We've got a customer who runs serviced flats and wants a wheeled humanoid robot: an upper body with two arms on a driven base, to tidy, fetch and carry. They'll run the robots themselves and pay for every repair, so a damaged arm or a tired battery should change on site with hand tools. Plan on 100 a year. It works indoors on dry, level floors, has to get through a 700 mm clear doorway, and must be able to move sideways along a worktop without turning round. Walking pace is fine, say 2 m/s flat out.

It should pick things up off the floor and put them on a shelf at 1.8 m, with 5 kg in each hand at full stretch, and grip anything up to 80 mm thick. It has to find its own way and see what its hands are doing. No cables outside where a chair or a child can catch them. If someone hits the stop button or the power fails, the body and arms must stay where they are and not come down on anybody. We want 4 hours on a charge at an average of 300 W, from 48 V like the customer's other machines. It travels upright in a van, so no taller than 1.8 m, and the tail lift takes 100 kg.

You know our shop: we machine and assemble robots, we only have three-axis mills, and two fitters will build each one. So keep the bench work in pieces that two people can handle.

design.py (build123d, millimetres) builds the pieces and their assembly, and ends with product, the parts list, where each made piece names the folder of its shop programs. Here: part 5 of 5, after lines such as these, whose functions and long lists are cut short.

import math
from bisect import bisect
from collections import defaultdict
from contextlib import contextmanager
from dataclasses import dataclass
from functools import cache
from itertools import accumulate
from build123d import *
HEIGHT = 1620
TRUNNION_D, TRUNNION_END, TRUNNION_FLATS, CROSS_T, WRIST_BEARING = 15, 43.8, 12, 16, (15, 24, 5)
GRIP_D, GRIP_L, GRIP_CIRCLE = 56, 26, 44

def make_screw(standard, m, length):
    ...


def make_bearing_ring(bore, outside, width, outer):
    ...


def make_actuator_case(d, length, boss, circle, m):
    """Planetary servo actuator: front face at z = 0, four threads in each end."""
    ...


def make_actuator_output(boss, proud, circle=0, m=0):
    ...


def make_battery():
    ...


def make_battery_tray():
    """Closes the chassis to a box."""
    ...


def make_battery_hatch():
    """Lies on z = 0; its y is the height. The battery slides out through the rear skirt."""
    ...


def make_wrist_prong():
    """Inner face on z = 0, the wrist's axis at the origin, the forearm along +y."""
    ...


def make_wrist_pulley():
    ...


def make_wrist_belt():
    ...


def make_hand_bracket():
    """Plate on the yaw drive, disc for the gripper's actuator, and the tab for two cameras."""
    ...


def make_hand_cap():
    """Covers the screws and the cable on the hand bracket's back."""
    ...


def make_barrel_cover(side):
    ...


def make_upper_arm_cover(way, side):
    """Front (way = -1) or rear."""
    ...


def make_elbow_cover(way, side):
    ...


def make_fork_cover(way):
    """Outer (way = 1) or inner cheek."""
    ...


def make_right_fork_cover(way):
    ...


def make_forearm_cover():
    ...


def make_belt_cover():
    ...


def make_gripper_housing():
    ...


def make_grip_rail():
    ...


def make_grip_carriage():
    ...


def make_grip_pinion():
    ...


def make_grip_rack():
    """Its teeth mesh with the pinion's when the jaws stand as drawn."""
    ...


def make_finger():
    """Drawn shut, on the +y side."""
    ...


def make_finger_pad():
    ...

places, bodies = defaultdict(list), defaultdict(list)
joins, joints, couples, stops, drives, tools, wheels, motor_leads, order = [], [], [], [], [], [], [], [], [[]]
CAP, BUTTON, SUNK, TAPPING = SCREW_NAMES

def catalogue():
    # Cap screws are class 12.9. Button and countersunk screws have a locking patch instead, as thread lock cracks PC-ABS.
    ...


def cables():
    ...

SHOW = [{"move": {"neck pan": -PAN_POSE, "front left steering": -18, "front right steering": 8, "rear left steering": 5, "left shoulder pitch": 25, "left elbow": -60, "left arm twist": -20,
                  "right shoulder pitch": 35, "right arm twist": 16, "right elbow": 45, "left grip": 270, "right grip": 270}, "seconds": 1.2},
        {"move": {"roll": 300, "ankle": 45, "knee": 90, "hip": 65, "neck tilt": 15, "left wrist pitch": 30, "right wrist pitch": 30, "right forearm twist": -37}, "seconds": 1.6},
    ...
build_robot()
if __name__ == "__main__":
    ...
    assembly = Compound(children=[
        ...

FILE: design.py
        *[at * make_bearing_ring(*WRIST_BEARING, False) for at in places["Wrist pitch bearing inner ring"]],  # Wrist pitch bearing inner ring
        *[at * make_bearing_ring(*WRIST_BEARING, True) for at in places["Wrist pitch bearing outer ring"]],  # Wrist pitch bearing outer ring
        *[at * make_wrist_prong() for at in places["Wrist prong"]],  # Wrist prong
        *[at * make_wrist_pulley() for at in places["Wrist pulley"]],  # Wrist pulley
        *[at * make_wrist_belt() for at in places["Wrist belt"]],  # Wrist belt
        *[at * make_forearm_cover() for at in places["Forearm cover"]],  # Forearm cover
        *[at * make_belt_cover() for at in places["Forearm belt cover"]],  # Forearm belt cover
        *[at * make_gripper_housing() for at in places["Gripper housing"]],  # Gripper housing
        *[at * make_actuator_case(GRIP_D, GRIP_L, 6, GRIP_CIRCLE, 3) for at in places["Gripper actuator case"]],  # Gripper actuator case
        *[at * make_actuator_output(6, 12) for at in places["Gripper actuator output"]],  # Gripper actuator output
        *[at * make_grip_pinion() for at in places["Gripper pinion"]],  # Gripper pinion
        *[at * make_grip_rail() for at in places["Gripper rail"]],  # Gripper rail
        *[at * make_grip_carriage() for at in places["Gripper carriage"]],  # Gripper carriage
        *[at * make_finger() for at in places["Finger"]],  # Finger
        *[at * make_finger_pad() for at in places["Finger pad"]],  # Finger pad
        *[at * make_grip_rack() for at in places["Gripper rack"]],  # Gripper rack
        *[at * make_hand_bracket() for at in places["Hand bracket"]],  # Hand bracket
        *[at * make_hand_cap() for at in places["Hand cap"]],  # Hand cap
        places["Left outer elbow cheek"][0] * make_fork_cover(1),  # Left outer elbow cheek-1
        places["Left inner elbow cheek"][0] * make_fork_cover(-1),  # Left inner elbow cheek-1
        places["Left upper arm front cover"][0] * make_upper_arm_cover(-1, 1),  # Left upper arm front cover-1
        places["Right shoulder cover"][0] * make_barrel_cover(-1),  # Right shoulder cover-1
        places["Right upper arm rear cover"][0] * make_upper_arm_cover(1, -1),  # Right upper arm rear cover-1
        places["Right elbow front cover"][0] * make_elbow_cover(-1, -1),  # Right elbow front cover-1
        places["Right elbow rear cover"][0] * make_elbow_cover(1, -1),  # Right elbow rear cover-1
        places["Right outer elbow cheek"][0] * make_right_fork_cover(1),  # Right outer elbow cheek-1
        places["Right inner elbow cheek"][0] * make_right_fork_cover(-1),  # Right inner elbow cheek-1
        places["Right upper arm front cover"][0] * make_upper_arm_cover(-1, -1),  # Right upper arm front cover-1
        places["Battery tray"][0] * make_battery_tray(),  # Battery tray-1
        places["Battery"][0] * make_battery(),  # Battery-1
        places["Battery hatch"][0] * make_battery_hatch(),  # Battery hatch-1
        *[at * make_screw(CAP, 4, 16) for at in places["Cap screw M4x16, thread lock"]],  # Cap screw M4x16, thread lock
        *[at * make_screw(CAP, 5, 14) for at in places["Cap screw M5x14, thread lock"]],  # Cap screw M5x14, thread lock
        *[at * make_screw(CAP, 5, 16) for at in places["Cap screw M5x16, thread lock"]],  # Cap screw M5x16, thread lock
        *[at * make_screw(CAP, 8, 20) for at in places["Cap screw M8x20, thread lock"]],  # Cap screw M8x20, thread lock
        *[at * make_screw(CAP, 8, 25) for at in places["Cap screw M8x25, thread lock"]],  # Cap screw M8x25, thread lock
        *[at * make_screw(CAP, 3, 14) for at in places["Cap screw M3x14, thread lock"]],  # Cap screw M3x14, thread lock
        *[at * make_screw(BUTTON, 3, 8) for at in places["Button screw M3x8"]],  # Button screw M3x8
        *[at * make_screw(SUNK, 3, 30) for at in places["Countersunk screw M3x30"]],  # Countersunk screw M3x30
        *[at * make_screw(CAP, 6, 50) for at in places["Cap screw M6x50, thread lock"]],  # Cap screw M6x50, thread lock
        *[at * make_screw(CAP, 6, 20) for at in places["Cap screw M6x20, thread lock"]],  # Cap screw M6x20, thread lock
        *[at * make_screw(CAP, 6, 16) for at in places["Cap screw M6x16, thread lock"]],  # Cap screw M6x16, thread lock
        *[at * make_screw(CAP, 5, 20) for at in places["Cap screw M5x20, thread lock"]],  # Cap screw M5x20, thread lock
        *[at * make_screw(SUNK, 3, 25) for at in places["Countersunk screw M3x25"]],  # Countersunk screw M3x25
        *[at * make_screw(CAP, 3, 40) for at in places["Cap screw M3x40, thread lock"]],  # Cap screw M3x40, thread lock
        *[at * make_screw(SUNK, 3, 8) for at in places["Countersunk screw M3x8"]],  # Countersunk screw M3x8
        *[at * make_screw(CAP, 4, 10) for at in places["Cap screw M4x10, thread lock"]],  # Cap screw M4x10, thread lock
        *[at * make_screw(CAP, 3, 12) for at in places["Cap screw M3x12, thread lock"]],  # Cap screw M3x12, thread lock
        *[at * make_screw(SUNK, 4, 12) for at in places["Countersunk screw M4x12"]],  # Countersunk screw M4x12
        *[at * make_screw(TAPPING, 2.9, 9.5) for at in places["Tapping screw 2.9x9.5"]],  # Tapping screw 2.9x9.5
        *[at * make_screw(CAP, 3, 35) for at in places["Cap screw M3x35, thread lock"]],  # Cap screw M3x35, thread lock
        *[at * make_screw(SUNK, 3, 14) for at in places["Countersunk screw M3x14"]],  # Countersunk screw M3x14
        *[at * make_screw(CAP, 3, 30) for at in places["Cap screw M3x30, thread lock"]],  # Cap screw M3x30, thread lock
        *[at * make_screw(CAP, 5, 12) for at in places["Cap screw M5x12, thread lock"]],  # Cap screw M5x12, thread lock
        *[at * make_screw(CAP, 3, 25) for at in places["Cap screw M3x25, thread lock"]],  # Cap screw M3x25, thread lock
        *[at * make_screw(BUTTON, 4, 12) for at in places["Button screw M4x12"]],  # Button screw M4x12
        *[at * make_screw(SUNK, 3, 10) for at in places["Countersunk screw M3x10"]],  # Countersunk screw M3x10
        *[at * make_screw(BUTTON, 3, 6) for at in places["Button screw M3x6"]],  # Button screw M3x6
        *[at * make_screw(CAP, 3, 8) for at in places["Cap screw M3x8, thread lock"]],  # Cap screw M3x8, thread lock
        *[at * make_screw(CAP, 3, 10) for at in places["Cap screw M3x10, thread lock"]],  # Cap screw M3x10, thread lock
        *[at * make_screw(CAP, 4, 12) for at in places["Cap screw M4x12, thread lock"]],  # Cap screw M4x12, thread lock
        *[at * make_screw(TAPPING, 2.9, 19) for at in places["Tapping screw 2.9x19"]],  # Tapping screw 2.9x19
        *[at * make_screw(CAP, 6, 12) for at in places["Cap screw M6x12, thread lock"]],  # Cap screw M6x12, thread lock
        *[at * make_screw(BUTTON, 4, 10) for at in places["Button screw M4x10"]],  # Button screw M4x10
    ])
    product = {
        "name": "Wheeled humanoid robot with two arms and a folding leg",
        "yearly": 100,
        "pieces": catalogue(),
        "bodies": bodies,
        "joins": joins,
        "joints": joints,
        "couples": couples,
        "stops": stops,
        "drives": drives,
        "tools": tools,
        "rolls": {"along": [0, -1, 0], "wheels": wheels},
        "bends": [["Neck sleeve-1", "Head front shell-1"], ["Neck sleeve-1", "Head rear shell-1"]],
        # Rails. 48 V: battery, 60 A fuse in the bus block, contactor, and back to the block's branch fuses: 20 A for each wheel driver, 30 A for the trunk.
        #   12 V 12 A: converter, on a 5 A fuse ahead of the contactor; one pole of the main switch turns it on. It feeds only the power board,
        #   the lidar and, through the trunk, the hub board and the computer: 80 W in all.
        #   5 V 3 A: the computer's USB ports, for the cameras.
        #   Charging: a 54.6 V 10 A charger outside the robot, through the charge socket to the battery's own protection board.
        # Stop: both NC contacts of the stop button and the main switch's other pole lie in series with the contactor's coil on the power board.
        #   The contactor drops the 48 V of all drives, and every brake closes by its springs. Wrists, neck and grippers have none.
        #   An optocoupler on the power board tells a digital input of the computer that the loop is closed, by a pair in the trunk.
        # Precharge: the same loop works a relay on the power board, which charges the drives' capacitors from a 5 A fuse through 10 ohms; the contactor follows 0.4 s later.
        # Hub motors, with Hall sensors, encoders and parking brakes: a wheel driver on each side, a 5 mm cable through each hollow steering actuator.
        # Steering, neck and gripper actuators: drivers and encoders of their own, on 48 V and CAN from the wheel drivers, the hub board and the wrist.
        # Ankle, knee, hip, waist and arm joints: the motor's three PTFE leads (1.5, 1, 0.75 and 0.34 mm2, from leg to wrist) pass a slot in the housing's floor
        #   and the brake's notch, and are soldered into the servo board in the same drive; brake and both encoders plug into it. The boards are chained
        #   through the hollow shafts: a 7 mm trunk in the leg (2 x 2.5 mm2, 12 V, CAN, Ethernet pair, stop state pair), 4 and 3.5 mm in the arms (2 x 1 and 2 x 0.75 mm2, CAN; fused at 12 A),
        #   all PTFE cores with locking plugs. Each is drawn as one round cable, and the 12 V, Ethernet and stop state cores, which pass the boards by, end with it
        # Lidar: 12 V from the power board, Ethernet by the trunk. Cameras and speaker: on the computer, which drives its own fan. Light board: hub board.
        "cables": cables(),
        "order": order[0],
        "show": SHOW,
        "spec": {"grams": 88000, "size": [None, None, HEIGHT], "volts": 48, "watts": 300, "run_hours": 4},
    }
